**Background**

A maker of solar cells moves wafers between its process machines in cassettes, on trolleys pushed by hand. It wants an automatic guided vehicle that drives under a wheeled rack, lifts it and carries it, and it wants the rack as well. It buys by plant contract, 300 sets a year, and its own fitters maintain them.

**Goals**

- Carry ten full cassettes a trip in two lanes. Each has a 240 mm square base plate and weighs 4.5 kg. A second tier of two lanes takes empties of 3 kg.
- Lift 600 kg, centred within 80 mm, because other racks will follow.
- Travel at 1.4 m/s, and work 8 h on a charge at 48 V.
- Carry the rack at least 20 mm clear of the floor. Set down, it rolls by hand.
- Leave dead-end stations without driving blind.
- Give access to battery, fuses and drives in a vehicle that has died under load.

**Constraints**

- Station ports take cassettes 473 and 1,326 mm above the floor, in lanes 390 mm apart. Centring pins stand 604 mm apart, 325 mm up. Each port also has a magnetic drive head and a fixed ramp at each lane, which the rack may use.
- Aisles are 1.2 m wide and marked turning places 3 m across. The vehicle alone also uses 750 mm gaps.
- The floor is dry and sealed, with friction of at least 0.5, dips of 10 mm and thresholds of 4 mm, which must be crossed from rest at full load.
- Vehicle, rack and ten full cassettes weigh at most 350 kg together, for the raised floor.
- People share the aisles; ISO 3691-4 applies.
- Factory cost should stay near €15,000 a set.

# The design

**The lower port sets the vehicle's height**

The belts must carry cassettes at 473 mm. Pulleys, lane frame and pillars take 98 mm below that, which puts the top of the rack's lower frame at 375. Bearers 60 mm deep bring the load face to 315 mm with the lift up. A stroke of 60 mm gives a vehicle 255 mm high when lowered. The rack hangs 25 mm clear when carried. Set down, it stands 25 mm lower over the vehicle. Docking blocks that reached 10 mm below the end bars would then pass only 5 mm above the pad's edge, and a dip takes 10. So they end level with the bars, which leaves 15.

The vehicle is 660 mm wide over its bumpers and 940 mm long. The rack's posts stand 746 mm apart inside. Only posts and casters reach down beside the vehicle, so it can turn right round under a lifted rack.

**Keeping the drive wheels loaded, empty or full**

Two driven wheels on the centre line turn the vehicle on the spot. A single steered wheel would need room to swing the body.

Four casters and two drive wheels on a stiff frame would lose grip in a 10 mm dip. Springs are the usual cure, but they give one force. Set for the empty vehicle, about 570 N, they offer 285 N of grip at a friction of 0.5, while a stop at 1 m/s² with 745 kg needs 745 N. Set for full load, they would lift the empty vehicle off its casters.

So each side gets a rocker with the drive wheel in front and the rear caster behind. The pivot lies 140 mm behind the axle, and the trailing caster touches 204 mm behind the pivot. The drive wheels then bear 40% of the weight at any centred load, some 3,000 N with 600 kg aboard. Three degrees of swing follow a 12 mm dip.

Each wheel has a 400 W servo and a 16:1 hub reducer: 1.27 × 16 × 0.9 = 18 N m rated, 54 peak. Starting at 0.5 m/s² takes 373 N plus about 146 N of rolling drag, or 21 N m a wheel for a few seconds; cruising takes 6. At 3,000 rpm the 160 mm wheels give 1.57 m/s.

The threshold is the hard case. A 75 mm front caster needs half its load as push to climb 4 mm, so 0.50 × 2,350 = 1,180 N. The wheels give 2 × 54 / 0.08 = 1,350 N. A load 80 mm forward moves the centre of mass by 64 mm and puts 7,300 × (140 + 64) / 436 = 3,400 N on these casters. They then ask 1,700 N, which the wheels don't have.

**One screw beside the centre**

A camera must look up through the middle at the rack's code, so a central screw is out. Four corner screws would need a drive linking them and would crowd the wheel motors. I use one 25 × 5 ball screw 82 mm behind the centre, and let four roller guides take the moment.

Payload and about 45 kg of moving parts weigh 6.3 kN. With the load 80 mm off centre, each guide sees (6.3 × 82 + 5.9 × 80) / 4 = 250 N m of its 990, and a stop adds about 100; the rail's screws and datum edge hold 780. A 750 W servo through 3:1 belts gives 7.8 kN. The 400 W motor would give only 4.2. The brake sits in the motor, so a single belt would drop the load if it broke. Two of 9 mm run side by side, parted by a flange on the motor's pulley; on the screw's pulley, 57 mm in radius, either holds the load with 6,300 N × 5 mm / (2π × 57 mm) = 88 N.

Guides, screw and motor need a true frame, and welding would pull it. Two milled steel cheeks and two aluminium beams are therefore screwed and dowelled together on the bench, and the unit is set into the chassis whole.

**Leaving a dead end**

A second scanner for reversing would add cost and want the place of the charging contacts. Instead, a turntable holds the rack still while the body turns half round beneath it, and the vehicle leaves nose first.

A 210 × 310 mm slewing ring carries the load. Its gear has 114 teeth against a pinion of 19. Lowered, the lift plate leaves 165 mm above the floor plate, and an upright motor of 130 mm leaves too little for its gearbox, so the gearbox is a right-angle one. At the turntable the drive gives 150 N m. A 600 kg load of 1.5 × 0.9 m has about 150 kg m², and reaching 20 degrees/s in a second takes 53 N m. The motor is the wheels' 400 W type, which makes three alike.

**A rack without power**

Motors and a battery in every rack would cost money and need charging. The stations' magnetic heads turn the lane shafts instead, and their ramps pull down the sprung stops. Stops 1,250 mm apart leave 1,240 mm between pins for five plates of 240. The lanes are 1,450 mm long.

The frame is welded from steel tube with 1.5 mm walls, 45 mm square for posts and rails. Side panels are aluminium: 6.4 kg each, where steel of that thickness would weigh 19.

With ten empties on top, the centre of mass lies about 650 mm above the pad by estimate. The bearers reach 245 mm out, so lengthwise or crosswise the rack tips at 0.38 g, or 0.25 g if it sits 80 mm off centre; the hardest stop is 0.15 g.

**What 300 sets a year pays for**

Injection tools for covers this large would not pay back. The covers are vacuum formed in 3 mm ABS, which asks for leaning walls and round shoulders. Windows and seams are routed.

The chassis is laser-cut plate, welded to a 7.94 mm base. Only the pivot eyes need accuracy, so they are reamed in line after welding. The tyres are 6 mm of polyurethane injected onto grooved steel rims.

Motors, reducers, screw, guides, slewing ring, casters, battery and most electronics are bought; two circuit boards are our own.

**Cables past moving parts**

Power runs along one side and signals along the other, on shelves above the wheels. The turntable motor rides on the lift, so its cables hang in a free bow; the wheel motors' cables have slack for the rockers. No wire crosses the turntable.

**Assembly, and a vehicle that has died**

Once the bumpers are on, the rockers drop in, then pins and gearmotors go in from the sides. The lift unit follows, then the trays with most of the wiring, the deck, and the covers round the sides. The two cable trunks are laid once these are on, and the top closes last. A gearmotor comes out through its wheel arch with the lift in place.

The middle of the top stays under the load plate. Two end lids lift straight off past it at any lift height and uncover battery, fuses and drives. A rack still aboard has to be lifted off first: its bearers leave 67 mm above the lids, and the battery must rise 215 mm. The lift belts are changed through a hatch below.

**Check against the brief**

- **Cassettes and ports:** met. Ten full ones ride below and ten empties above, with belts at 473 and 1,326 mm, lanes 390 apart and pin sockets 604 apart, 325 up.
- **600 kg, 80 mm off centre:** to be tested. By calculation the screw drive and guides hold it; lift plate, slewing ring and chassis must be worked out before release.
- **Speed:** met, 1.57 m/s against 1.4.
- **8 h at 48 V:** to be tested. The 30 Ah pack allows 180 W on average. Cruising with 600 kg takes 146 N × 1.4 m/s = 204 W at the wheels alone, so the pack must be sized to the buyer's duty cycle.
- **Clearance when carried:** met on a level floor, 25 mm. Missed in a 10 mm dip: with the front casters in it, the rack's front end sinks 10 × (552 + 140) / 436 = 16 mm and keeps 9. Does the buyer need 20 there? It would take rack posts 11 mm shorter and end bars as much shallower. The rack has its own casters, good for 240 kg; full, it weighs about 165.
- **Dead ends:** met by calculation. The vehicle leaves nose first. The scanner's fields for turning with the rack reach 1,000 mm from the middle, and a station or wall within them would stop the turn. A docked rack has its station at about 725 and its posts at 648, so turning under a still rack has a field set of its own that ends at 580. The body sweeps 494, which leaves 86 to stop in. Between walls 1.2 m apart, the vehicle must stand within 20 mm of the middle. While the body turns, its tail swings up to 75 mm beyond the rack's sides, guarded only by the safety edge. The controller holds it to 11 degrees/s, or 0.095 m/s at the tail, which the edge can stop in 6 mm.
- **Access in a dead vehicle:** missed while the load is aboard; met once it is lifted off. The lift motor's cables must pass a plug at each end of the vehicle, where fitters can connect a battery-powered drive of their own, set the rack on its casters and roll it off. Where the plugs sit, how ten cores reach both ends and how that drive releases the brake have still to be worked out.
- **Aisles:** met in width. The rack is 847 mm wide and the scanner's field 1,050. The rack leaves 176 mm at each side, where ISO 3691-4 wants 500, so marking and speed there have to be settled with the buyer.
- **Turning places:** met. The lanes sweep a radius of 797 mm; with 500 clear all round that is 2.6 m.
- **750 mm gaps:** met at up to 0.3 m/s. The vehicle is 660 mm wide and the scanner's field for that speed 700.
- **Dips:** the drive wheels follow 12 mm; climbing out from rest is to be tested, since a steep edge acts as a threshold. A sharp one of 10 mm would ask 0.93 × 2,350 = 2,190 N against the wheels' 1,350, so the buyer must give the edges' slope. **Thresholds:** missed with the load 80 mm forward. The drive wheels then grip with only 1,150 N, so it would take front casters over 150 mm, where the drives stand; can the buyer ramp the thresholds? With it centred, to be tested; the margin in push is 14% at most.
- **350 kg:** to be weighed. Estimates run from 280 to 310 kg.
- **ISO 3691-4:** missed while the load plate can crush a finger; the rest is to be assessed. The scanner looks 2 m ahead, and a stop at 1 m/s² from full speed takes 1.2 m, to which the distance run in the reaction time must be added.
- **Cost:** not costed; quotes are needed before release. The unpowered rack, formed covers, single scanner and shared motor serve it.

Some weak spots remain. Nothing scans behind, so reversing with a rack is barred. The lift's brake holds the load through its belts, which must be inspected at each service. The lowered load plate closes to 9 mm over its well. A switching strip on the well's sloping rim, with a plug at each lid, must stop the lift before it crushes a finger. Its height, its overtravel and its input on the safety controller have still to be worked out.

The model that follows has neither the lift motor's plugs nor the switching strip, and I won't release it without both and the buyer's answers.

design.py (build123d, millimetres) builds the pieces and their assembly, and ends with product, the parts list, where each made piece names the folder of its shop programs. Its other words: bodies: what moves as one, the first standing still; joins: how the copies of a body hold; joints: a tree, each at 0 in the pose drawn; stops: copies that meet at the end of a range; couples: gears, screws, belts and cables; rolls: how it runs on the floor; order: each copy with the way it comes from, and how far; show: about six seconds of the product at work; along: threaded on before the wire is fixed; carries: the load of its use; yearly: how many are made in a year; spec: the ratings, loads, sizes and flows of such a product; drives: what moves each axis; tools: tool points with their payload; harnesses: wires and cables with their ends, holds and runs, cut to length. Part 1 of 4:

FILE: design.py
"""Latent lifting AGV carrying a two-tier rack of wafer cassettes. It travels toward -Y and is drawn with its lift raised."""
import functools
import math
from collections import defaultdict

from build123d import *


def polar(r, angle, centre=(0, 0)):
    return (centre[0] + r * math.cos(math.radians(angle)), centre[1] + r * math.sin(math.radians(angle)))


def ring(d, count, start=0, centre=(0, 0)):
    return [polar(d / 2, start + 360 * k / count, centre) for k in range(count)]


def four(x, y, centre=(0, 0)):
    return [(centre[0] + i * x, centre[1] + j * y) for j in (-1, 1) for i in (-1, 1)]


# Stock sheet and plate: gauges 18, 14 and 11, and 3/16 to 3/4 inch
T1, T2, T3, T5, T6, T8, T10, T13, T16, T19 = 1.21, 1.9, 3.04, 4.76, 6.35, 7.94, 9.53, 12.7, 15.88, 19.05
PITCH = {3: 0.5, 4: 0.7, 5: 0.8, 6: 1, 8: 1.25, 10: 1.5}
CLEAR = {3: 3.4, 4: 4.5, 5: 5.5, 6: 6.6, 8: 9, 10: 11}
COVER_HOLE = 5.5  # in covers and panels, to take up the scatter of welded frames
SINK = 2.24  # ISO 10642 head, in screw diameters
EDGE_BREAK = 0.2  # on cut edges that a hand meets; pieces too large for the tumbler are brushed

# Skin
HALF_W, HALF_L, END_R, CORNER_R = 320, 460, 630, 80
LEAN, WALL, SEAM, SHOULDER_R = 4, 3, 1, 24
BAND_Z0, STRIP_Z, BROW_Z, BAND_Z1, WELL_Z, TOP_Z = 66, 108, 134, 186, 236, 248
ARCH_R, NOTCH_Y = 120, 348
CORNER_X, END_Y = HALF_W - CORNER_R, END_R - HALF_L
END_ANGLE = math.degrees(math.asin(CORNER_X / (END_R - CORNER_R)))
CORNER_Y = (END_R - CORNER_R) * math.cos(math.radians(END_ANGLE)) - END_Y
WELL_D, WELL_DRAFT = 536, 45  # well for the load plate
LID_SEAM_Y, LID_SEAM_R, LID_GAP, LID_SEAL_FREE = 191, 260, 3, 4  # the lids part over the bulkheads and round the load plate
BUMPER_Z0, BUMPER_Z1, BUMPER_OUT, BUMPER_END = 27, 63, 10, 300
EDGE_RAIL, EDGE_HOLE, EDGE_SCREW_ANGLES, EDGE_CORNER_ANGLE = ((2, 14), (3, 22)), 14, (5, 17), 55  # depth and height of the carrier rail's stem and flange
EDGE_SPREAD = 1  # the rail's corners are bent wider than the skirt's, so that each leg slips on with this room
BUMPER_WALL, BUMPER_CHAMBER = 2.5, (5, 10)  # the switching chamber lies in the nose, with 7 mm of overtravel behind it
PANEL_Z, PANEL_HOLE = 160, 22.5  # IEC 60947-5-1 22 mm fitting
DISPLAY_X, DISPLAY_WINDOW = -154, (60, 38, 4)
STOP_ANGLE, LAMP_ANGLE, RESET_ANGLE, SWITCH_ANGLE = 42, 23, -14, 14
STOP_INSET, STOP_HOLE, STOP_STRAP_W, STOP_STRAP_INSET = 17, 30, 40, 19.5
CHARGE_Z, CHARGE_WINDOW = 147, (114, 48, 5)

# Chassis
FLOOR = 33  # top of the base plate
BASE_INSET, SKIRT_Z, SKIRT_END = 10, 64, 98
WHEEL_GAP_X, WHEEL_GAP_R = 226, 92
BULKHEAD_X, BULKHEAD_Y, REAR_WALL_Z, ROCKER_SLOT = 298, 187, 100, (226, 254, 41)
COVER_PILLAR_Y, COVER_PILLAR_H, SHELF_W = 110, 45, 56
FRAME_Z, WALL_Y = TOP_Z - WALL - COVER_PILLAR_H - T5, BULKHEAD_Y + T8 / 2
SHELF_BOLTS = [(x, k * WALL_Y) for x in (270, 288) for k in (-1, 1)]
SILL_X, SILL_Z, WINDOW_X, WINDOW_Z, DATA_X, DATA_Z = 112, 85, (138, 272), (62, 172), 62, 54  # cable ways
CASTER_X, CASTER_Y, CASTER_H, CASTER_D, CASTER_W, CASTER_TRAIL, CASTER_BOLTS, CASTER_WELL = 205, 320, 97, 75, 46, 24, four(40, 30), 140
BRIDGE_SPAN, BRIDGE_W, BRIDGE_R, TRAY_BOLT = 150, 100, 12, 50
TRAY_Z = CASTER_H + T10
DECK_Z = TRAY_Z + T5
TRAY_PILLAR_H, TRAY_PILLARS = 90, [(152, 209), (265, 236), (131, 343), (281, 343)]  # the rear trays stand clear above the rockers
REAR_DECK_Z = FLOOR + TRAY_PILLAR_H + T5
SLOT_WALL_X, SLOT_WALL_Y, SLOT_WALL_Z = 296, -349, 138  # closes the back of the scanner's slot
SIDE_STAY_Y, SIDE_SCREW_Z, SIDE_TOP_INSET = 225, (87, 160), 40.5
END_STAY_ANGLE, END_SCREW_Z = 8.7, (87,)
BROW_STAY_ANGLE, BROW_SCREW_Z, BROW_TOP_INSET = 19.5, (148, 172), 66
STRAP_AT = (0, 300)

# Wheel modules
AXLE_Z, TYRE_W, WHEEL_X = 80, 46, 287
RIM_D, HUB_D, RIM_BOLTS, RIM_COUNTERBORE = 148, 100, ring(116, 8, 22.5), 9  # leaves a tread of 6, thin enough to be injected
RIM_GROOVES, RIM_GROOVE_W, RIM_GROOVE_D = (11, 29), 6, 145  # they key the tread
WHEEL_RATIO, CARRIER_X, REDUCER_BOLTS, REDUCER_EARS = 16, 232, four(72, 20), (164, 60, 9)  # the screws stand clear of the hub's flange
REDUCER_PILOT, LEAD_NOTCH = 88, (58, 30, 8)  # the motor passes the rocker's pilot bore, and its leads a notch: reach, width, corner
# Each side has a rocker that carries the drive wheel and the rear caster. The drive wheels bear 40% of the gross weight at any payload:
# The drives speed up at 0.5 m/s2; the front casters would go light at 1.9.
PIVOT_Y, ROCK, PIN_D, PIN_L, PIN_THREAD, BOSS_D, BOSS_PLAY, END_PLAY = 140, 3, 20, 77, 18, 36, 0.04, 0.3
# The pin's spigot and head sit in H7 eyes of lug and wheel arch, which are reamed in line after welding: a wheel can toe or lean by 0.03 degrees.
LUG_X, LUG_EYE, ARCH_EYE, EYE_PLAY, EYE_LEAD, PIN_SPIGOT_L, PIN_HEAD_L = 219, 15, 25, 0.02, 0.3, 12, 9
PIVOT_BUSH_D, PIVOT_BUSH_L, PIVOT_FLANGE = 23, 20, 1.5
PIN_PLAY = 0.02  # the journal lies within f7, for wrapped bushes to ISO 3547
BOSS_L = PIN_L - 2 * PIVOT_FLANGE - END_PLAY
PAD_Y, BUFFER_YS, BUFFER_D, BUFFER_T = (200, 256), (-110, 230), 24, 3

# Servo motors: frame, length, pilot, bolt circle, bolt, shaft, shaft length, key
SERVO_60 = (60, 130, 50, 70, 5, 14, 30, 5)
SERVO_80 = (80, 128, 70, 90, 6, 19, 35, 6)
SERVO_FLANGE, OUTLET_OFFSET, OUTLET_PITCH = 8, 10, 20

# Turntable, from the load face down
LOAD_Z, STROKE, PAD_T, LOAD_D, PAD_BORE, SIGHT_D, GLASS_D, GLASS_T = 315, 60, 4, 520, 320, 90, 110, 2
MODULE, GEAR_TEETH, PINION_TEETH, GEAR_W, GEAR_WEB, GEAR_BORE, BACKLASH = 3, 114, 19, 22, 6, 266, 0.15
SLEW_BORE, SLEW_RACE, SLEW_D, SLEW_H, SLEW_STEP = 210, 259, 310, 23, 3
INNER_BOLTS, OUTER_BOLTS = ring(232, 8, 22.5), ring(288, 16)
GEAR_BOLTS, LOAD_BOLTS = OUTER_BOLTS[::2], OUTER_BOLTS[1::2]
SLEW_SEAT, SLEW_SEAT_D, SLEW_PILOT, SKIM = 1.5, 264, SLEW_BORE - 0.05, 0.5  # milled seats of the lift plate
PLATE_Z = LOAD_Z - PAD_T - T6
SLEW_Z = PLATE_Z - GEAR_WEB - SLEW_H - SLEW_STEP
LIFT_TOP = SLEW_Z + SLEW_SEAT
LIFT_Z = LIFT_TOP - T16
PINION_ANGLE = -7 * 360 / GEAR_TEETH
PINION_AT = polar(MODULE * (GEAR_TEETH + PINION_TEETH) / 2, PINION_ANGLE)
PINION_W, PINION_HUB_D, PINION_HUB_H, PINION_BORE, PINION_KEY = 20, 34, 8, 16, 5  # DIN 6885 key
GEARBOX_RATIO, GEARBOX_DROP, GEARBOX_NECK = 30, 74, 57
GEARBOX_COUNTERBORE = (10, 6)  # the heads lie sunk, and the index screw passes 4.5 above the plate all round
HOME_AT, INDEX_SCREW, SENSING_GAP = polar(161, 250), 4, 1
GUARD_Z, GUARD_H, GUARD_SEAM = WELL_Z - 6, 72, 1  # raised, the guard still dips through the hatch
HATCH_GAP, WIPER_GAP, WIPER_W, WIPER_H = 3.5, 0.2, 9, 5

# Lift
LIFT_PLATE, LIFT_WINDOW, LIFT_WINDOW_Y = (440, 360, 76), 140, -25
CHEEK_X, CHEEK_T, CHEEK_Y, CHEEK_Z, UPRIGHT_Y, CHEEK_FOOT, FOOT_BOLT_Y = 83, 17, 178, 194, 122, 150, 168
BEAM_W, BEAM_H, BEAM_BOLT, BEAM_THREAD, BEAM_DOWEL, TIE_BEAM_Y, TIE_BEAM_Z = 90, 30, 15, 26, 35, -78, 56
BEAM_COUNTERBORE = (17.5, 6)  # leaves the lift motor room to slacken its belts
DOWEL_D, DOWEL_SEAT, DOWEL_L, DOWEL_DEPTH = 8, 7.98, 28, 14  # ISO 8734, pressed into the cheeks and the legs
DOWEL_SLOT = (DOWEL_D + 1, DOWEL_D + 0.02)  # the second seat in each end of a beam takes up the scatter of the dowels' distance
# RGH25HA, rated 990 N m. A carriage takes 130 N m under the rated load, 230 in a stop, and 380 with the load 100 mm off centre as well.
# Two dowels 60 apart lead that from leg to carriage without friction: 6.3 kN each, 126 MPa in shear. A rail's screws and datum edge hold 780 N m.
RAIL_Y, RAIL_Z, RAIL_L, RAIL_W, RAIL_H, RAIL_SEAT, RAIL_HOLES = 153, 124, 180, 23, 23.6, 14.6, range(-75, 76, 30)
GUIDE_H, CARRIAGE_W, CARRIAGE_L, CARRIAGE_BODY, CARRIAGE_GAP, CARRIAGE_BOLTS = 40, 48, 114.4, 81, 5.5, four(17.5, 25)
CARRIAGE_DOWELS, CARRIAGE_DOWEL_DEPTH = [(0, -30), (0, 30)], 10
CARRIAGE_DOWEL_SEAT = 8.05  # a slip fit that takes up the scatter of the dowels' distance; both seats are round, as they bear load
RAIL_BED_DEPTH, RAIL_WINDOW = 2, 29
TAIL_RELIEF_W, TAIL_RELIEF_DEPTH = 70, 3  # in the cheeks: the wheel motors swing 5 mm clear
OVERRUN, REST_D, REST_H, END_STOP_D = 2, 20, 15, 35  # hard stops, beyond the limit switches
RAIL_X, CARRIAGE_Z = CHEEK_X + CHEEK_T - RAIL_BED_DEPTH, RAIL_Z + STROKE / 2
FOOT_BOLTS = four((CHEEK_X + RAIL_X) / 2, FOOT_BOLT_Y)
LEG_W, LEG_T, LEG_BOLT, CARRIAGE_COUNTERBORE, NUT_COUNTERBORE = 50, 20, 14, (11, 7), (11, 8)
LEG_Z, LEG_X = FLOOR + REST_H + OVERRUN + STROKE, RAIL_X + GUIDE_H + LEG_T / 2
REST_X = LEG_X + 6  # under the leg's outer side, with its weld clear of the carriage
LEG_BOLTS = [(x, y + k * LEG_BOLT) for x, y in four(LEG_X, RAIL_Y) for k in (-1, 1)]
SCREW_Y, SCREW_LEAD, NUT_Z, NUT_D, NUT_L, NUT_CIRCLE, TUBE_D = 82, 5, 190, 40, 41, 51, 64  # SFU2505
NUT_BOLTS = ring(NUT_CIRCLE, 4, 45)
DECK_BOLTS = [polar(NUT_CIRCLE / 2, side + k * 22.5) for side in (0, 180) for k in (-1, 1)]  # all within the slewing ring's bore, so that the deck comes off as a unit
SCREW_TOP = NUT_Z + NUT_L + OVERRUN
BELT_PITCH, BIG_TEETH, SMALL_TEETH, BELT_SPAN, BELT_W, PULLEY_Z = 5, 72, 24, 150, 9, 32.5  # HTD 550-5M, two side by side: either holds the load if the other breaks
BRIDGE_Z, MOTOR_PLATE_W, FORK_ROOT, FORK_TIP, TOOTH_W, TAKE_UP = 66, 82, 43, 100, 24, 2  # the rear leg passes the plate by 5, and by 3 if it is clamped askew
JACK_L, JACK_FLATS, JACK_HEAD = 16, 8, 3.5  # ISO 4017 M5
MOTOR_CLAMPS = [(-68, -25.5), (-68, 25.5)]  # about the screw
BELT_HATCH, BELT_COVER, BELT_COVER_AT, BELT_COVER_BOLTS = (64, 28), (270, 126), (-56, SCREW_Y + 10), four(127, 52)
BEARING_BORE, BEARING_D, BEARING_W = 17, 40, 12  # 7203 B; it needs a shoulder of 21.2, and the screw's root is 22
BEARING_FLOOR_D, CAP_D, CAP_BOLTS = 34, 68, ring(53, 4)

# Electrics: width, depth, height and fixing holes of each case, and where it stands
EAR_T = 4
DRIVE, DRIVES_AT = (150, 62, 32, four(71, 36)), [(135, -306), (-205, -306)]
SAFETY, SAFETY_AT = (48, 96, 36, [(0, -54), (0, 54)]), (28, -287)
COMPUTER, COMPUTER_AT = (124, 92, 48, four(68, 36)), (200, 258)
CONVERTER, CONVERTER_AT = (56, 52, 26, [(-33, 0), (33, 0)]), (-234, 321)
CONTACTOR, CONTACTOR_AT = (40, 40, 46, [(-26, 0), (26, 0)]), (-160, 321)
CHOPPER, CHOPPER_AT = (150, 52, 44, [(-81, 0), (81, 0)]), (0, 230)  # the base plate is its heat sink
SOUNDER, SOUNDER_AT = (64, 64, 34, [(-38, 0), (38, 0)]), (-50, -290)
IO_BOARD, IO_AT = (116, 110, four(53, 50)), (-64, -286)
POWER_BOARD, POWER_AT = (136, 86, four(63, 38)), (-202, 246)
BOARD_T, STANDOFF_H = 1.6, 8
TRAY_X, TRAY_NOTCH_X, FRONT_TRAY_Y, REAR_TRAY_X, REAR_TRAY_Y = 284, 273, (-348, -222), (123, 289), (200, 351)
SCANNER_Y, SCANNER_Z, SCANNER_BOLTS, SCANNER_FEET = -412, 59, [(-20, 0), (20, 0)], [(-54, 0), (54, 0)]
CAMERA_W, CAMERA_Z, CAMERA_BOLT, CAMERA_FEET = 44, (113, 168), 12, [(-52, -12), (-52, 12)]
LIMIT_Y, LIMIT_Z, LIMIT_POST_Y = -114, (100, 100 + STROKE), -103  # they look through the right cheek at the flag's lower edge
FLAG_H, FLAG_FACE_X, FLAG_TIP_Y, FLAG_SLOTS, FLAG_ADJUST, FLAG_THREAD = 72, -105, -105, (0, 22), 3, 10
FLAG_Z = LIMIT_Z[1] + FLAG_H / 2
CHARGE_Y, CHARGE_BOLT, CHARGE_FEET = 426, 22, [(13, -20), (13, 20)]
WAY_X, WAY_Y, FLOOR_TIES = 252, (-165, -55, 55, 165), [(DATA_X, -240), (DATA_X, -140), (DATA_X + 8, -60)]  # cable ties
SILL_TIES, WALL_TIE, WINDOW_TIES, DRIVE_TIES = (-35, 10), (-12, 72), (-215, -240), [(-58, -20), (62, -20)]
SLOT_TIES, SLOT_TIE_Z = (0, -20), 128  # behind the scanner: they hold its cable and the bumper's wires off the slot wall's edges
BRIDGE_TIE, REAR_WALL_TIE = (64, 20), 64  # the first about the screw
LACING_X, LACING_Y, LACING_Z, RELIEF_Y = (-192, 125), -233, 208, -238
RELIEF_TURN, RELIEF_ARM = 20, 8  # turned ties aim the turntable motor's cables clear of the left cheek, and the right wheel's clear of the lift's leg

# Rack
RACK_X, RACK_Y, RACK_TOP, TUBE, TUBE_WALL, TUBE_R = 418, 575, 1380, 45, 1.5, 3
RACK_POST_X, RACK_POST_Y, INNER_X, INNER_Y = RACK_X - TUBE / 2, RACK_Y - TUBE / 2, RACK_X - TUBE, RACK_Y - TUBE
HANG, RACK_CASTER_H, RACK_CASTER_D, RACK_TRAIL, FOOT_W = 25, 68, 50, 14, 56
FOOT_Z = HANG + RACK_CASTER_H
RACK_POST_Z, RACK_POST_L = FOOT_Z + T13, 1270
LOWER_Z, UPPER_Z, END_BAR_H = 375, 1265, 80  # tops of the two frames
BEARER_W, BEARER_Y, CODE_PLATE_W = 40, 225, 200
PANEL_FOOT, PANEL_R, PANEL_SCREW_Z, PANEL_SCREW_Y = 318, 2, (LOWER_Z - TUBE / 2, 800, UPPER_Z - TUBE / 2), (-185, 185)
VENT, VENT_PITCH, VENT_COUNT, VENT_ROWS = (56, 10), 72, 10, ((710, 12), (736, -12), (762, 12))  # height and stagger of each row
TAG_D, TAG_T, TAG_Y, TAG_Z = 40, 3, -533, 1335
ROOF_SCREW_Y = (-460, 0, 460)
DOCK_X, DOCK_Z, DOCK, DOCK_CHAMFER, DOCK_BOLT, DOCK_SEAT, DOCK_SOCKET = 302, 325, (100, 70, 64), 16, 32, 30, 20

# Lanes
LANE_X, LANE_HALF, LANE_L, SHAFT_Y, TIER_Z = 195, 131, 1450, 700, (452, 1305)
LANE_RAIL_T, LANE_RAIL_FOOT, FIN_T, SIDE_GUIDE_W, SIDE_GUIDE_Z, LIP_W, LIP_Z = 6, -25, 3, 9, 27, 16.5, 40  # a base plate has 2 mm at each side and 4 above
LANE_RAIL = [(0, LANE_RAIL_FOOT), (LANE_RAIL_T, LANE_RAIL_FOOT), (LANE_RAIL_T, LIP_Z + FIN_T), (-LIP_W, LIP_Z + FIN_T), (-LIP_W, LIP_Z), (0, LIP_Z), (0, SIDE_GUIDE_Z + FIN_T),
             (-SIDE_GUIDE_W, SIDE_GUIDE_Z + FIN_T), (-SIDE_GUIDE_W, SIDE_GUIDE_Z), (0, SIDE_GUIDE_Z)]  # outward from the inner face, and up from the shafts
LANE_RAIL_R = 0.4  # all corners of the extrusion
# A mouth takes a cassette that comes 10 mm to one side, and is open above for 80 mm; the lip's ramp then takes a plate that rides 6 mm high.
MOUTH_LAND, FLARE_L, LIP_SETBACK, LIP_RAMP_L = 0.5, 60, 80, 20
SHAFT_D, SHAFT_L, BUSH_D = 12, 672, 14
ROLLER_D, ROLLER_WALL, ROLLER_L, PULLEY_L, PULLEY_SPIGOT, PULLEY_SCREW = 40, 3, 188, 35.5, 8, 28
TRACK_D, TRACK_W, LANE_BELT_W, LANE_BELT_T = 38, 20.5, 20, 2
TRACK_CROWN, CROWN_RUN, LANE_STRETCH = 0.3, 7, 0.03  # the stretch gives 60 N a strand; a full lane needs 30
LANE_BELT_L = 5 * round((4 * SHAFT_Y + math.pi * TRACK_D) / (1 + LANE_STRETCH) / 5)
LANE_BELT_X = (ROLLER_L + TRACK_W) / 2
BED, BED_T, BED_TOP = (250, 1350), 5, 18.8
TIE, TIE_Y, PILLAR_X, PILLAR_D = 20, [k * RACK_POST_Y / 2 for k in range(-2, 3)], 60, 20
TIE_Z = BED_TOP - BED_T - TIE / 2
LANE_STOP_Y, STOP_TIE_W, PLUNGER_D, PLUNGER_PITCH, PLUNGER_STROKE = 625, 25, 16, 1.5, 12
PILLAR_H = [z + TIE_Z - TIE / 2 - frame for z, frame in zip(TIER_Z, (LOWER_Z, UPPER_Z))]
COUPLING_D, COUPLING_L = 52, 56
CASSETTE_W, CASSETTE_H, CASSETTE_PLATE, CASSETTE_PITCH, CASSETTES = 240, 585, 15, 245, 5
WAFER, WAFER_PITCH, WAFERS = 182, 4.76, 116

STAND, HUNG = (Align.CENTER, Align.CENTER, Align.MIN), (Align.CENTER, Align.CENTER, Align.MAX)
UP, DOWN, LEFT, RIGHT, FRONT, BACK = (0, 0, 1), (0, 0, -1), (1, 0, 0), (-1, 0, 0), (0, -1, 0), (0, 1, 0)
HALF_TURN = Rot(0, 0, 180)
BOTH = (Location(), HALF_TURN)


# ---------------------------------------------------------------- features that many pieces share

def facing(point, way, x=None):
    """A place at point whose Z points that way."""
    return Plane(point, x_dir=x or (BACK if abs(way[0]) > 0.9 else LEFT), z_dir=way).location


def level(z, spots, way=UP):
    return [facing((x, y, z), way) for x, y in spots]


def holes(d, depth, places, sink=0):
    """Drills the piece being built at each place, against its Z."""
    with Locations(*places):
        Cylinder(d / 2, depth, align=HUNG, mode=Mode.SUBTRACT)
        if sink:
            Cone(d / 2, sink / 2, (sink - d) / 2, align=HUNG, mode=Mode.SUBTRACT)


def break_edges(cuts):
    """Breaks the edges round these faces or openings of the piece being built."""
    chamfer([edge for cut in cuts for edge in cut.edges()], EDGE_BREAK)


def end_faces(piece, axis):
    first, *_, last = piece.faces().filter_by(axis).sort_by(axis)
    return first, last


def outline(points, plane=Plane.XZ):
    with BuildSketch(plane, mode=Mode.PRIVATE) as sketch:
        with BuildLine():
            Polyline(*points, close=True)
        make_face()
    return sketch.sketch


def sleeve(bore, d, z0, z1, edge=0.5):
    """Half section of a ring with its four edges broken."""
    a, b = bore / 2, d / 2
    return outline([(a + edge, z0), (b - edge, z0), (b, z0 + edge), (b, z1 - edge), (b - edge, z1), (a + edge, z1), (a, z1 - edge), (a, z0 + edge)])


def bent(spine, t, radius):
    """Section in XZ of a strip that is folded along spine, its mid-thickness line."""
    with BuildSketch(Plane.XZ, mode=Mode.PRIVATE) as sketch:
        points = [Vector(p) for p in spine]
        ways = [(b - a).normalized() for a, b in zip(points, points[1:])]
        pairs = list(zip(ways[:1] + ways, ways + ways[-1:]))
        mitres = [Vector(-(a + b).Y, (a + b).X) * (t / 2 / (1 + a.dot(b))) for a, b in pairs]
        with BuildLine():
            Polyline(*(p + m for p, m in zip(points, mitres)), *(p - m for p, m in zip(points[::-1], mitres[::-1])), close=True)
        make_face()
        for p, m, (a, b) in list(zip(points, mitres, pairs))[1:-1]:
            inward = m if a.cross(b).Z > 0 else -m
            fillet(sketch.vertices().sort_by_distance(p + inward)[0], radius)
            fillet(sketch.vertices().sort_by_distance(p - inward)[0], radius + t)
    return sketch.sketch


def plan(inset, spread=0):
    """The vehicle's outline from above, inset from the foot of the orange band. Wider corners set its sides out by spread."""
    (x, y), w = polar(CORNER_R - inset, 90 - END_ANGLE, (CORNER_X, CORNER_Y)), HALF_W - inset + spread
    wider = spread / (1 - math.sin(math.radians(END_ANGLE)))
    corner, side = CORNER_R - inset + wider, CORNER_Y - wider * math.cos(math.radians(END_ANGLE))
    with BuildSketch(mode=Mode.PRIVATE) as sketch:
        with BuildLine():
            for k in (1, -1):
                Line((k * w, -k * side), (k * w, k * side))
                RadiusArc((k * w, k * side), (k * x, k * y), -corner)
                RadiusArc((k * x, k * y), (-k * x, k * y), inset - END_R)
                RadiusArc((-k * x, k * y), (-k * w, k * side), -corner)
        make_face()
    return sketch.sketch


def lean(z):
    return (z - BAND_Z0) * math.tan(math.radians(LEAN))


@functools.cache
def hull(inset, z0, z1, shoulder=0):
    """The leaning body that all covers are cut from."""
    with BuildPart(mode=Mode.PRIVATE) as body:
        extrude(Pos(0, 0, z0) * plan(inset + lean(z0)), z1 - z0, dir=UP, taper=LEAN)
        if shoulder:
            fillet(body.edges().group_by(Axis.Z)[-1], shoulder)
    return body.part


def crown(inset, z0):
    """The top of the hull, with its round shoulder and the well of the load plate."""
    r, depth = WELL_D / 2 + inset * math.tan(math.radians(WELL_DRAFT / 2)), TOP_Z - WELL_Z
    with BuildPart(mode=Mode.PRIVATE) as body:
        add(hull(inset, z0, TOP_Z - inset, SHOULDER_R - inset))
        with Locations((0, 0, WELL_Z - inset)):
            Cone(r, r + depth * math.tan(math.radians(WELL_DRAFT)), depth, align=STAND, mode=Mode.SUBTRACT)
        for z, radius in ((WELL_Z, 4 + inset), (TOP_Z, 10 - inset)):
            fillet([e for e in body.edges().filter_by(GeomType.CIRCLE) if (e.arc_center - Vector(0, 0, z - inset)).length < 0.01], radius)
    return body.part


def on_side(y):
    """Places on the outline at floor level, X pointing outward: on the left side, on the nose, and on a corner of the nose."""
    return Pos(HALF_W, y)


def on_end(angle):
    return Pos(0, END_Y) * Rot(0, 0, angle - 90) * Pos(END_R, 0)


def on_corner(angle, side=-1):
    return Pos(side * CORNER_X, -CORNER_Y) * Rot(0, 0, side * (90 - angle) - 90) * Pos(CORNER_R, 0)


def skin(z, depth=0):
    """From such a place up to the covers' face at height z, Z pointing out of it."""
    return Pos(-lean(z), 0, z) * Rot(0, 90 - LEAN, 0) * Pos(0, 0, -depth)


SIDE_STAYS = [on_side(-SIDE_STAY_Y), HALF_TURN * on_side(SIDE_STAY_Y)]
END_STAYS = [on_end(k * END_STAY_ANGLE) for k in (-1, 1)]
BROW_STAYS = [on_end(k * BROW_STAY_ANGLE) for k in (-1, 1)]
BAND_SCREWS = [at * skin(z) for stays, heights in ((SIDE_STAYS, SIDE_SCREW_Z), (END_STAYS, END_SCREW_Z)) for at in stays for z in heights]
BROW_SCREWS = [at * skin(z) for at in BROW_STAYS for z in BROW_SCREW_Z]
COVER_PILLARS = [(HALF_W - SIDE_TOP_INSET, k * COVER_PILLAR_Y) for k in (-1, 1)]
LID_SCREWS = [at * Pos(-inset, 0, TOP_Z) for stays, inset in ((SIDE_STAYS, SIDE_TOP_INSET), (BROW_STAYS, BROW_TOP_INSET)) for at in stays]
TOP_SCREWS = [turn * Pos(*spot, TOP_Z) for turn in BOTH for spot in COVER_PILLARS]
STOP_AT, LAMP_AT = on_corner(STOP_ANGLE) * facing((-lean(PANEL_Z), 0, PANEL_Z), LEFT), on_end(LAMP_ANGLE) * skin(PANEL_Z)
STOP_SEAT = STOP_AT * Pos(0, 0, lean(PANEL_Z) - STOP_INSET)
RESET_AT, SWITCH_AT = on_end(RESET_ANGLE) * skin(PANEL_Z), on_end(SWITCH_ANGLE) * skin(PANEL_Z)


def pierce(d, places):
    holes(d, WALL + 6, [at * Pos(0, 0, 2) for at in places])


def round_lift(gap):
    """Width, depth and corner of the outline that lies gap outside the lift plate."""
    width, depth, corner = LIFT_PLATE
    return width + 2 * gap, depth + 2 * gap, corner + gap


STOP_STRAP_AT = facing((0, 0, PANEL_Z), BACK)
HATCH = round_lift(T3 + HATCH_GAP)


# ---------------------------------------------------------------- covers

@functools.cache
def top_shell():
    """The forming that top cover and lids are cut from."""
    with BuildPart(mode=Mode.PRIVATE) as shell:
        add(crown(0, BAND_Z1 + SEAM))
        add(crown(WALL, BAND_Z1 - 10), mode=Mode.SUBTRACT)
    return shell.part


def amidships(gap):
    """What lies between the seams of the two lids, gap wider toward each."""
    with BuildSketch(mode=Mode.PRIVATE) as sketch:
        Rectangle(2 * HALF_W + 40, 2 * (LID_SEAM_Y + gap))
        Circle(LID_SEAM_R + gap)
        fillet([v for v in sketch.vertices() if abs(v.X) < LID_SEAM_R], 20 - gap)
    return sketch.sketch


def make_top_cover():
    """The middle of the top, which stays under the load plate."""
    with BuildPart() as cover:
        add(top_shell())
        extrude(amidships(0), LOAD_Z, dir=UP, mode=Mode.INTERSECT)
        with BuildSketch():
            RectangleRounded(*HATCH)
        extrude(amount=TOP_Z, mode=Mode.SUBTRACT)
        pierce(COVER_HOLE, TOP_SCREWS)
    return cover.part


def make_lid():
    """Over the drives in front, and over battery and fuses behind; it lifts straight off past the lowered load plate."""
    with BuildPart() as lid:
        add(top_shell())
        extrude(amidships(LID_GAP), LOAD_Z, dir=UP, mode=Mode.SUBTRACT)
        split(bisect_by=Plane.XZ)
        pierce(COVER_HOLE, LID_SCREWS)
    return lid.part


def band(z0, z1, start):
    """A strip of the hull's wall round the nose, from y = -start on."""
    with BuildPart(mode=Mode.PRIVATE) as strip:
        add(hull(0, z0, z1))
        add(hull(WALL, z0 - 1, z1 + 1), mode=Mode.SUBTRACT)
        split(bisect_by=Plane.XZ.offset(start))
    return strip.part


def make_side_cover():
    with BuildPart() as cover:
        add(band(BAND_Z0, BAND_Z1, ARCH_R / 2))
        with BuildSketch(Plane.YZ):
            with Locations((0, AXLE_Z)):
                Circle(ARCH_R)
            with Locations((-NOTCH_Y, STRIP_Z)):
                Rectangle(HALF_L, BAND_Z1, align=(Align.MAX, Align.MIN))
        extrude(amount=HALF_W + 1, both=True, mode=Mode.SUBTRACT)
        pierce(COVER_HOLE, BAND_SCREWS)
    return cover.part


def end_panel(z0, window_at, window, fittings):
    with BuildPart() as panel:
        add(band(z0, BAND_Z1, NOTCH_Y + SEAM))
        with BuildSketch(Plane.XZ):
            with Locations(window_at):
                RectangleRounded(*window)
        extrude(amount=HALF_L, mode=Mode.SUBTRACT)
        pierce(PANEL_HOLE, fittings)
        pierce(STOP_HOLE, [STOP_AT])
        chamfer([edge for face in panel.faces() if face.normal_at().Y < 0 for rim in face.inner_wires() for edge in rim.edges()], 0.4)
        pierce(COVER_HOLE, BROW_SCREWS)
    return panel.part


def make_brow():
    return end_panel(BROW_Z, (DISPLAY_X, PANEL_Z), DISPLAY_WINDOW, [LAMP_AT])


def make_rear_panel():
    return end_panel(STRIP_Z + SEAM, (0, CHARGE_Z), CHARGE_WINDOW, [LAMP_AT, RESET_AT, SWITCH_AT])


EDGE_Z, SKIRT_FACE = (BUMPER_Z0 + BUMPER_Z1) / 2, BASE_INSET - T3
EDGE_HEAD_GAP = 0.05  # a flat head bears on the hollow skirt by its rim
EDGE_SEAT = facing((-SKIRT_FACE, 0, EDGE_Z), RIGHT)
EDGE_LEAD = on_end(-14) * EDGE_SEAT
EDGE_SCREWS = [on_end(k * angle) * EDGE_SEAT for k in (-1, 1) for angle in EDGE_SCREW_ANGLES] + [on_corner(EDGE_CORNER_ANGLE, k) * EDGE_SEAT for k in (-1, 1)]


# ---------------------------------------------------------------- chassis

SCREW_AT, LIFT_MOTOR_AT = Pos(0, SCREW_Y), Pos(-BELT_SPAN, SCREW_Y)
CHARGE_AT, SCANNER_AT = Pos(0, CHARGE_Y) * Rot(0, 0, 90), Pos(0, SCANNER_Y)
BATTERY, BATTERY_AT = (236, 152, 194, [(-107, -85), (107, -85), (-70, 85), (70, 85)]), (0, 340)  # it lifts straight out behind the load plate
FRONT_CASTERS = four(CASTER_X, CASTER_Y)[:2]
TRAY_BOLTS = [(-TRAY_BOLT, 0), (TRAY_BOLT, 0)]
FRONT_TRAY_BOLTS = [(x + u, y) for x, y in FRONT_CASTERS for u, _ in TRAY_BOLTS]
REAR_TRAY_BOLTS = [(k * x, y) for k in (-1, 1) for x, y in TRAY_PILLARS]


def under(at, z, spots):
    return [at * place for place in level(z, spots)]


def make_base_plate():
    """Its top face lies at z = T8."""
    with BuildPart() as plate:
        with BuildSketch() as shape:
            add(plan(BASE_INSET))
            with Locations((-HALF_W, 0), (HALF_W, 0)):
                RectangleRounded(2 * (HALF_W - WHEEL_GAP_X), 2 * WHEEL_GAP_R, 8, mode=Mode.SUBTRACT)
            fillet([shape.vertices().sort_by_distance(corner)[0] for corner in four(HALF_W - BASE_INSET, WHEEL_GAP_R)], 2)
            with Locations(*four(CASTER_X, CASTER_Y)):
                Circle(CASTER_WELL / 2, mode=Mode.SUBTRACT)
            with Locations((12, 0)):
                RectangleRounded(66, 70, 12, mode=Mode.SUBTRACT)  # the floor camera's window
            with Locations(SOUNDER_AT, *ring(38, 6, centre=SOUNDER_AT)):
                Circle(5, mode=Mode.SUBTRACT)
            add(SCREW_AT * belt_loop(*BELT_HATCH, BELT_SPAN), mode=Mode.SUBTRACT)  # the lift belts are tensioned and changed through this hatch
        extrude(amount=T8, dir=UP)
        break_edges(end_faces(plate, Axis.Z))
        holes(CLEAR[6], T8, level(0, FOOT_BOLTS, DOWN), SINK * 6)
        for d, places in ((6, under(Pos(BATTERY_AT), 0, BATTERY[3])),
                          (5, level(0, [*CAMERA_FEET, STRAP_AT, *REAR_TRAY_BOLTS]) + under(CHARGE_AT, 0, CHARGE_FEET) + under(SCANNER_AT, 0, SCANNER_FEET)),
                          (4, under(Pos(SOUNDER_AT), 0, SOUNDER[3]) + under(Pos(CHOPPER_AT), 0, CHOPPER[3]) + under(Pos(BELT_COVER_AT), 0, BELT_COVER_BOLTS))):
            holes(d, T8, [at * Rot(180, 0, 0) for at in places], d + 2 * EDGE_BREAK)  # tapped and chamfered from the open underside
    return plate.part


def make_belt_cover():
    with BuildPart() as cover:
        add(plain_sheet(*BELT_COVER, T1, CLEAR[4], BELT_COVER_BOLTS))
        break_edges(end_faces(cover, Axis.Z))
    return cover.part


SHELF_THREADS = [facing((math.copysign(x, y), FRAME_Z, T8 / 2), BACK) for x, y in SHELF_BOLTS]


def make_bulkhead():
    """Drawn flat: Y is the height above the floor."""
    with BuildPart() as wall:
        with BuildSketch():
            with Locations((0, FLOOR)):
                Rectangle(2 * BULKHEAD_X, FRAME_Z - FLOOR, align=(Align.CENTER, Align.MIN))
            with Locations((0, FRAME_Z)):
                RectangleRounded(2 * SILL_X, 2 * (FRAME_Z - SILL_Z), 16, mode=Mode.SUBTRACT)
            for k in (-1, 1):
                with Locations((k * sum(WINDOW_X) / 2, sum(WINDOW_Z) / 2)):
                    RectangleRounded(WINDOW_X[1] - WINDOW_X[0], WINDOW_Z[1] - WINDOW_Z[0], 16, mode=Mode.SUBTRACT)
            with Locations((DATA_X, DATA_Z)):
                SlotOverall(40, 24, mode=Mode.SUBTRACT)
        extrude(amount=T8)
        holes(4, 9, SHELF_THREADS)
    return wall.part


def make_rear_bulkhead():
    """Carries the lift's load out to the pivots; the rockers drop into its slots."""
    inner, outer, foot = ROCKER_SLOT
    half = [(BULKHEAD_X, FLOOR), (BULKHEAD_X, FRAME_Z), (outer, FRAME_Z), (outer, foot), (inner, foot), (inner, REAR_WALL_Z)]
    with BuildPart() as wall:
        with BuildSketch() as shape:
            Polygon(*half, *((-x, z) for x, z in half[::-1]), align=None)
            fillet(shape.vertices().group_by(Axis.Y)[1], 6)
        extrude(amount=T8, dir=UP)
        holes(4, 9, SHELF_THREADS)
    return wall.part


def make_pivot_lug():
    with BuildPart() as lug:
        extrude(outline([(PIVOT_Y - 40, FLOOR), (BULKHEAD_Y, FLOOR), (BULKHEAD_Y, REAR_WALL_Z), (PIVOT_Y - 16, REAR_WALL_Z)], Plane.XY), T13, dir=UP)
        holes(LUG_EYE, T13, [Pos(PIVOT_Y, AXLE_Z, T13), facing((PIVOT_Y, AXLE_Z, 0), DOWN)], LUG_EYE + 2 * EYE_LEAD)
    return lug.part


def make_slot_wall():
    return plain_sheet(2 * SLOT_WALL_X, SLOT_WALL_Z - TRAY_Z, T3)


def stop_strap_spine():
    """From the side stay, across the back of the stop button, to the stay of the brow."""
    legs = [Axis(at.position, at.y_axis.direction) for at in (SIDE_STAYS[1] * Pos(-STOP_INSET - T3 / 2, T8 / 2), on_corner(STOP_ANGLE) * Pos(-STOP_INSET - T3 / 2, 0),
                                                              BROW_STAYS[0] * Pos(-STOP_STRAP_INSET, -T8 / 2))]
    return [(p.X, p.Y) for p in (legs[0].position, legs[0].intersect(legs[1]), legs[1].intersect(legs[2]), legs[2].position)]


def make_stop_strap():
    """Takes the blow on a stop button, which passes freely through the cover."""
    with BuildPart() as strap:
        extrude(bent(stop_strap_spine(), T3, BRACKET_R), STOP_STRAP_W / 2, both=True)
        holes(PANEL_HOLE, T3, [STOP_STRAP_AT.inverse() * STOP_SEAT])
    return strap.part


def make_wheel_arch():
    with BuildPart() as arch:
        with BuildSketch():
            with Locations((0, FLOOR)):
                Rectangle(2 * (BULKHEAD_Y + T8), FRAME_Z - FLOOR, align=(Align.CENTER, Align.MIN))
            SlotCenterToCenter(2 * AXLE_Z, 2 * WHEEL_GAP_R, rotation=90, mode=Mode.SUBTRACT)
        extrude(amount=T5)
        break_edges(end_faces(arch, Axis.Z))
        holes(ARCH_EYE, T5, [Pos(PIVOT_Y, AXLE_Z, T5), facing((PIVOT_Y, AXLE_Z, 0), DOWN)], ARCH_EYE + 2 * EYE_LEAD)
    return arch.part


def make_skirt():
    with BuildPart() as skirt:
        with BuildSketch(Plane.XY.offset(FLOOR - T8)):
            add(plan(BASE_INSET - T3))
            add(plan(BASE_INSET), mode=Mode.SUBTRACT)
        extrude(amount=SKIRT_Z - FLOOR + T8, dir=UP)
        split(bisect_by=Plane.XZ.offset(SKIRT_END))
        break_edges([*end_faces(skirt, Axis.Z), *skirt.faces().filter_by(Axis.Y)])
        holes(EDGE_HOLE, T3 + 2, [EDGE_LEAD * Pos(0, 0, T3 + 1)])
        holes(CLEAR[4], T3 + 2, [at * Pos(0, 0, T3 + 1) for at in EDGE_SCREWS])
    return skirt.part


BRIDGE_SPINE = [(k * (BRIDGE_SPAN + T10) / 2, z) for k, z in ((-1, FLOOR), (-1, CASTER_H + T10 / 2), (1, CASTER_H + T10 / 2), (1, FLOOR))]


def make_caster_bridge():
    with BuildPart() as bridge:
        extrude(bent(BRIDGE_SPINE, T10, BRIDGE_R), BRIDGE_W / 2, both=True)
        holes(8, T10, level(TRAY_Z, CASTER_BOLTS))
        holes(5, T10, level(TRAY_Z, TRAY_BOLTS))
    return bridge.part


STAY_UPRIGHT = Rot(90, 0, 0) * Pos(0, 0, -T8 / 2)
STAY_FOOT = [(BASE_INSET, FLOOR), (BASE_INSET, BAND_Z0), (WALL, BAND_Z0)]


def stay(points, heights, top_inset=None):
    """A blade that stands edge-on behind the covers, drawn flat. Points are (inset, height)."""
    with BuildPart() as blade:
        extrude(outline([(-u, z) for u, z in points], Plane.XY), T8, dir=UP)
        holes(4, 10, [STAY_UPRIGHT.inverse() * skin(z, WALL - 1) for z in heights])
        if top_inset:
            holes(4, 9, [facing((-top_inset, TOP_Z - WALL, T8 / 2), BACK)])
    return blade.part


def make_side_stay():
    top, u = TOP_Z - WALL, SIDE_TOP_INSET
    return stay([*STAY_FOOT, (WALL + lean(180), 180), (u - 5.5, top - 16), (u - 5.5, top), (u + 5.5, top), (u + 5.5, top - 30), (34, 170), (34, FLOOR)], SIDE_SCREW_Z, u)


def make_end_stay():
    return stay([*STAY_FOOT, (WALL + lean(100), 100), (24, 100), (34, FLOOR)], END_SCREW_Z)


def make_brow_stay():
    top, u, low, high = TOP_Z - WALL, BROW_TOP_INSET, BROW_Z + 5, BAND_Z1 - 5
    return stay([(u - 7, TRAY_Z), (u - 7, low), (WALL + lean(low), low), (WALL + lean(high), high), (30, high), (u - 7, 210), (u - 7, top), (u + 8, top), (u + 8, TRAY_Z)], BROW_SCREW_Z, u)


def make_rear_stay():
    top, u, high = TOP_Z - WALL, BROW_TOP_INSET, BAND_Z1 - 5
    return stay([*STAY_FOOT, (WALL + lean(high), high), (u - 7, 230), (u - 7, top), (u + 8, top), (u + 8, 215), (30, 170), (30, FLOOR)], BROW_SCREW_Z, u)


LACING_FEET = [(LACING_X[0] - 15, 0), (LACING_X[1] + 15, 0)]


def tray(x0, x1, ys, cases, board=None, feet=()):
    with BuildPart() as plate:
        with BuildSketch():
            with Locations(((x0 + x1) / 2, sum(ys) / 2)):
                RectangleRounded(x1 - x0, ys[1] - ys[0], 5)
            with Locations(*four(HALF_W, SIDE_STAY_Y)):
                RectangleRounded(2 * (HALF_W - TRAY_NOTCH_X), 30, 5, mode=Mode.SUBTRACT)  # passes the side stays
        extrude(amount=T5)
        holes(CLEAR[5], T5, level(T5, [(x, y) for x, y in FRONT_TRAY_BOLTS + REAR_TRAY_BOLTS if x0 < x < x1 and ys[0] < y < ys[1]]), SINK * 5)
        for case, at in cases:
            holes(4, T5, under(Pos(at), T5, case[3]))
        if feet:
            holes(4, T5, under(Pos(0, LACING_Y), T5, feet))
        if board:
            holes(3, T5, under(Pos(board[1]), T5, board[0][2]))
    return plate.part


def make_control_tray():
    return tray(-TRAY_X, TRAY_X, FRONT_TRAY_Y, [*((DRIVE, at) for at in DRIVES_AT), (SAFETY, SAFETY_AT)], (IO_BOARD, IO_AT), LACING_FEET)


def make_power_tray():
    return tray(-REAR_TRAY_X[1], -REAR_TRAY_X[0], REAR_TRAY_Y, [(CONVERTER, CONVERTER_AT), (CONTACTOR, CONTACTOR_AT)], (POWER_BOARD, POWER_AT))


def make_computer_tray():
    return tray(*REAR_TRAY_X, REAR_TRAY_Y, [(COMPUTER, COMPUTER_AT)])


BRACKET_R, FOOT_LINE = 4, FLOOR + T3 / 2
SCANNER_SPINE = [(-64, FOOT_LINE), (-38, FOOT_LINE), (-38, SCANNER_Z - T3 / 2), (38, SCANNER_Z - T3 / 2), (38, FOOT_LINE), (64, FOOT_LINE)]
CAMERA_SPINE = [(-64, FOOT_LINE), (-(CAMERA_W + T3) / 2, FOOT_LINE), (-(CAMERA_W + T3) / 2, CAMERA_Z[1] + 16)]
CAMERA_SCREWS = [facing((-CAMERA_W / 2 - T3, k * CAMERA_BOLT, z), RIGHT) for z in CAMERA_Z for k in (-1, 1)]
CHARGE_SPINE = [(-T3 / 2, CHARGE_Z + 18), (-T3 / 2, FOOT_LINE), (22, FOOT_LINE)]
LACING_SPINE = [(LACING_X[0] - 24, DECK_Z + T3 / 2), (LACING_X[0], DECK_Z + T3 / 2), (LACING_X[0], LACING_Z - T3 / 2),
                (LACING_X[1], LACING_Z - T3 / 2), (LACING_X[1], DECK_Z + T3 / 2), (LACING_X[1] + 24, DECK_Z + T3 / 2)]
CHARGE_SCREWS = [facing((-T3, k * CHARGE_BOLT, CHARGE_Z), RIGHT) for k in (-1, 1)]


def bracket(spine, width, feet, d=0, places=(), screw=5):
    with BuildPart() as strip:
        extrude(bent(spine, T3, BRACKET_R), width / 2, both=True)
        holes(CLEAR[screw], T3, level(min(z for _, z in spine) + T3 / 2, feet))
        if places:
            holes(d, T3, places)
    return strip.part


def make_scanner_bracket():
    return bracket(SCANNER_SPINE, 50, SCANNER_FEET, CLEAR[4], level(SCANNER_Z, SCANNER_BOLTS))


def make_camera_bracket():
    return bracket(CAMERA_SPINE, CAMERA_W, CAMERA_FEET, CLEAR[4], CAMERA_SCREWS)


def make_charge_bracket():
    return bracket(CHARGE_SPINE, 70, CHARGE_FEET, CLEAR[5], CHARGE_SCREWS)


def make_lacing_bar():
    return bracket(LACING_SPINE, 16, LACING_FEET, screw=4)


def circuit_board(width, depth, fixings):
    with BuildPart() as board:
        Box(width, depth, BOARD_T, align=STAND)
        holes(3.2, BOARD_T, level(BOARD_T, fixings))
    return board.part


def make_power_board():
    return circuit_board(*POWER_BOARD)


def make_io_board():
    return circuit_board(*IO_BOARD)


# ---------------------------------------------------------------- wheel modules

def servo_bolts(servo, centre=(0, 0)):
    return ring(servo[3], 4, 45, centre)


def sole(y):
    """How far below the axle the rocker's edge lies, so that it lands on the buffer at y at the end of its swing."""
    reach, angle = abs(y - PIVOT_Y) + BUFFER_D / 2, math.radians(ROCK)
    return round((AXLE_Z - FLOOR - BUFFER_T) * math.cos(angle) - reach * math.sin(angle), 1)

def make_rocker():
    """About the axle, X toward the rear; the gearmotor goes through it from outside."""
    (toe, heel), tip, seat = map(sole, BUFFER_YS), BUFFER_YS[0] - BUFFER_D, CASTER_H - AXLE_Z
    with BuildPart() as rocker:
        with BuildSketch() as shape:
            Polygon((tip, -toe), (-90, -toe), (-36, -55), (36, -55), (100, -32), (PAD_Y[0], -32), (BUFFER_YS[1] - 16, -heel), (PAD_Y[1], -heel), (PAD_Y[1], seat),
                    (PAD_Y[0], seat), (PAD_Y[0], 32), (100, 32), (36, 55), (-36, 55), (-84, 30), (tip, 18 - toe), align=None)
            fillet([v for v in shape.vertices() if abs(v.Y - seat) > 0.1], 5)
        extrude(amount=T13, dir=UP)
        break_edges(end_faces(rocker, Axis.Z))
        with BuildSketch():
            RectangleRounded(*LEAD_NOTCH, align=(Align.MAX, Align.CENTER))
        extrude(amount=T13, mode=Mode.SUBTRACT)
        holes(REDUCER_PILOT, T13, [Pos(0, 0, T13), facing((0, 0, 0), DOWN)], REDUCER_PILOT + 1)
        holes(BOSS_D, T13, [Pos(PIVOT_Y, 0, T13)], BOSS_D + 1)
        holes(8, T13, level(T13, REDUCER_BOLTS))
    return rocker.part


def make_caster_pad():
    """About the rear caster; its tongue is welded into the rocker's step."""
    with BuildPart() as pad:
        with BuildSketch() as shape:
            Polygon((51, -43), (51, 43), (-51, 43), (-51, -43), (5, PAD_Y[0] - CASTER_Y), (45, PAD_Y[0] - CASTER_Y), align=None)
            fillet(shape.vertices(), 5)
        extrude(amount=T13, dir=UP)
        holes(8, T13, level(T13, CASTER_BOLTS))
    return pad.part


def make_pivot_boss():
    with BuildPart() as boss:
        revolve(sleeve(PIVOT_BUSH_D, BOSS_D - BOSS_PLAY, 0, BOSS_L), Axis.Z)
    return boss.part


PIN_STEPS = [(LUG_EYE - EYE_PLAY, -PIN_SPIGOT_L, 0, 1), (PIN_D - PIN_PLAY, 0, PIN_L, EYE_LEAD), (ARCH_EYE - EYE_PLAY, PIN_L, PIN_L + PIN_HEAD_L, EYE_LEAD)]  # diameter, from, to, lead-in


def make_pivot_pin():
    """Goes in from outside, and a screw draws its shoulder against the lug. The journal's length sets the rocker's end play; the head is tapped for a puller."""
    with BuildPart() as pin:
        steps = [spot for d, z0, z1, lead in PIN_STEPS for spot in ((d / 2 - lead, z0), (d / 2, z0 + lead), (d / 2, z1))]
        revolve(outline([(0, -PIN_SPIGOT_L), *steps, (0, PIN_L + PIN_HEAD_L)]), Axis.Z)
        chamfer(pin.edges().filter_by(GeomType.CIRCLE).sort_by(Axis.Z)[-1], 0.5)
        holes(8, PIN_THREAD, [Pos(0, 0, PIN_L + PIN_HEAD_L), facing((0, 0, -PIN_SPIGOT_L), DOWN)])
    return pin.part


def rim_section():
    grooves = [(d / 2, z + up) for z in RIM_GROOVES for d, up in ((RIM_D, 0), (RIM_GROOVE_D, 0), (RIM_GROOVE_D, RIM_GROOVE_W), (RIM_D, RIM_GROOVE_W))]
    a, b = HUB_D / 2, RIM_D / 2
    return outline([(a, 0.5), (a + 0.5, 0), (b - 0.5, 0), (b, 0.5), *grooves, (b, TYRE_W - 0.5), (b - 0.5, TYRE_W), (a + 0.5, TYRE_W), (a, TYRE_W - 0.5)])


def make_rim():
    with BuildPart() as rim:
        revolve(rim_section(), Axis.Z)
        holes(CLEAR[5], TYRE_W, level(TYRE_W, RIM_BOLTS))
        holes(10, RIM_COUNTERBORE, level(TYRE_W, RIM_BOLTS), 10 + 2 * EDGE_BREAK)
    return rim.part


def make_tyre():
    with BuildPart() as tyre:
        with Locations((0, 0, TYRE_W / 2)):
            Cylinder(AXLE_Z, TYRE_W - 1)
        fillet(tyre.edges().filter_by(GeomType.CIRCLE), 4)
        holes(RIM_GROOVE_D, TYRE_W, [Pos(0, 0, TYRE_W)])
        revolve(rim_section(), Axis.Z, mode=Mode.SUBTRACT)
    return tyre.part


def washer(d, bore, t):
    with BuildPart() as disc:
        with BuildSketch():
            Circle(d / 2)
            Circle(bore / 2, mode=Mode.SUBTRACT)
        extrude(amount=t)
    return disc.part


def make_rocker_buffer():
    return washer(BUFFER_D, 6, BUFFER_T)


def make_cable_shelf():
    with BuildPart() as shelf:
        with BuildSketch():
            with Locations((BULKHEAD_X - 1, 0)):
                RectangleRounded(SHELF_W, 2 * (WALL_Y + 8), 4, align=(Align.MAX, Align.CENTER))
        extrude(amount=T5)
        holes(COVER_HOLE, T5, level(T5, SHELF_BOLTS))
        holes(4, T5, level(T5, COVER_PILLARS))
    return shelf.part


# ---------------------------------------------------------------- lift
# Two milled cheeks and two beams, screwed and dowelled, make a frame that holds the guides, the screw and the motor in line. Nothing in it is welded.

BEAMS = [(SCREW_Y, BRIDGE_Z + BEAM_H / 2), (TIE_BEAM_Y, TIE_BEAM_Z + BEAM_H / 2)]
JACK_Z, TOOTH_Z = BRIDGE_Z - T10 / 2, BRIDGE_Z - 11
CHEEK_RAIL_BOLTS = [(k * RAIL_Y, RAIL_Z + z) for k in (-1, 1) for z in RAIL_HOLES[:-1]]
CHEEK_FEET = [facing((k * FOOT_BOLT_Y, FLOOR, (RAIL_X - CHEEK_X) / 2), FRONT) for k in (-1, 1)]
LIMIT_SPOTS, JACK_SPOT, FOOT_THREAD = [(-LIMIT_Y, z) for z in LIMIT_Z], (-SCREW_Y, JACK_Z), 14


def beam_holes(side, apart):
    return [(side * y + k * apart, z) for y, z in BEAMS for k in (-1, 1)]


def cheek(side, lower, upper):
    """Drawn flat with its outer face up, so X is side times the vehicle's y. lower and upper: its edges between the uprights, from the front on."""
    end = [(CHEEK_FOOT, FLOOR + 3), (CHEEK_FOOT + 3, FLOOR), (CHEEK_Y, FLOOR), (CHEEK_Y, CHEEK_Z)]
    upper = [(upper[0][0], CHEEK_Z), *upper, (upper[-1][0], CHEEK_Z)]
    points = [(side * y, z) for y, z in (*lower, *end, *upper[::-1], *((-y, z) for y, z in end[::-1]))]
    with BuildPart(mode=Mode.PRIVATE) as plate:
        with BuildSketch() as shape:
            Polygon(*points[::side], align=None)
            fillet([v for v in shape.vertices() if BRIDGE_Z + 1 < v.Y < CHEEK_Z - 1], 10)
        extrude(amount=CHEEK_T, dir=UP)
        for k in (-1, 1):  # beds of the rails, each with a datum edge
            with Locations((k * CHEEK_Y, RAIL_Z, CHEEK_T)):
                Box(2 * (CHEEK_Y - RAIL_Y) + RAIL_W, 2 * RAIL_L, RAIL_BED_DEPTH, align=HUNG, mode=Mode.SUBTRACT)
        with Locations((0, RAIL_Z, CHEEK_T)):
            Box(TAIL_RELIEF_W, 2 * RAIL_L, TAIL_RELIEF_DEPTH, align=HUNG, mode=Mode.SUBTRACT)
        holes(6, CHEEK_T, level(CHEEK_T, CHEEK_RAIL_BOLTS))
        holes(CLEAR[10], CHEEK_T, level(CHEEK_T, beam_holes(side, BEAM_BOLT)))
        holes(*BEAM_COUNTERBORE, level(CHEEK_T, beam_holes(side, BEAM_BOLT)))
        holes(DOWEL_SEAT, CHEEK_T, level(CHEEK_T, beam_holes(side, BEAM_DOWEL)))
        holes(6, FOOT_THREAD, CHEEK_FEET)
    return plate.part


def make_left_cheek():
    """The turntable's motor comes down into its saddle."""
    saddle, back = TIE_BEAM_Z + BEAM_H + 2, BRIDGE_Z + BEAM_H + 6
    with BuildPart() as plate:
        add(cheek(1, [], [(-UPRIGHT_Y, saddle), (-20, saddle), (20, back), (UPRIGHT_Y, back)]))
    return plate.part


def make_right_cheek():
    """Belts and motor plate pass through its notch; the tooth in the notch guides the plate and holds the jack screw."""
    half = [(MOTOR_PLATE_W / 2 + 1, FLOOR + 3), (MOTOR_PLATE_W / 2 + 1, BRIDGE_Z + 0.5), (TOOTH_W / 2, BRIDGE_Z + 0.5), (TOOTH_W / 2, TOOTH_Z)]
    notch = [(SCREW_Y + k * y, z) for k in (-1, 1) for y, z in half[::-k]]
    front, back = TIE_BEAM_Z + BEAM_H + 2, BRIDGE_Z + 2 * BEAM_H
    with BuildPart() as plate:
        add(cheek(-1, notch, [(LIMIT_POST_Y, front), (-50, front), (30, back), (UPRIGHT_Y, back)]))
        holes(5, CHEEK_T, level(CHEEK_T, [JACK_SPOT]))
        holes(8, CHEEK_T, level(CHEEK_T, LIMIT_SPOTS))
    return plate.part


def make_tie_beam():
    """At each end a dowel in a round seat places it, and one in a slot keeps it level."""
    with BuildPart() as beam:
        Box(2 * CHEEK_X, BEAM_W, BEAM_H, align=STAND)
        for k in (-1, 1):
            end = facing((k * CHEEK_X, 0, BEAM_H / 2), (k, 0, 0))
            holes(10, BEAM_THREAD, [end * Pos(-BEAM_BOLT, 0), end * Pos(BEAM_BOLT, 0)])
            holes(DOWEL_D, DOWEL_DEPTH, [end * Pos(-BEAM_DOWEL, 0)])
            with BuildSketch(Plane(end * Pos(BEAM_DOWEL, 0))):
                SlotOverall(*DOWEL_SLOT)
            extrude(amount=-DOWEL_DEPTH, mode=Mode.SUBTRACT)
    return beam.part


BRIDGE_THREAD = 14


def make_screw_bridge():
    """The second beam; the screw's bearings sit in it."""
    with BuildPart() as bridge:
        add(make_tie_beam())
        holes(BEARING_FLOOR_D, BEAM_H, [Pos(0, 0, BEAM_H)])
        holes(BEARING_D, 2 * BEARING_W, [Pos(0, 0, BEAM_H)], BEARING_D + 1)
        holes(6, BRIDGE_THREAD, level(BEAM_H, CAP_BOLTS) + level(0, MOTOR_CLAMPS, DOWN))
    return bridge.part


def make_motor_plate():
    """About the motor. Its fork is clamped under the screw bridge, and the jack screw's head bears on the fork's root."""
    with BuildPart() as plate:
        with BuildSketch():
            with Locations((FORK_TIP, 0)):
                RectangleRounded(FORK_TIP + MOTOR_PLATE_W / 2, MOTOR_PLATE_W, 6, align=(Align.MAX, Align.CENTER))
                RectangleRounded(2 * (FORK_TIP - FORK_ROOT), TOOTH_W + 0.6, 2, mode=Mode.SUBTRACT)
            Circle(SERVO_80[2] / 2 + 0.2, mode=Mode.SUBTRACT)
            with Locations(*((x + BELT_SPAN, y) for x, y in MOTOR_CLAMPS)):
                SlotCenterToCenter(2 * TAKE_UP, 7, mode=Mode.SUBTRACT)
        extrude(amount=T10)
        holes(6, T10, level(T10, servo_bolts(SERVO_80)))
    return plate.part


def make_bearing_cap():
    with BuildPart() as cap:
        add(washer(CAP_D, BEARING_FLOOR_D, T8))
        holes(CLEAR[6], T8, level(T8, CAP_BOLTS))
    return cap.part


NUT_TUBE_L = LIFT_Z + SKIM - NUT_Z
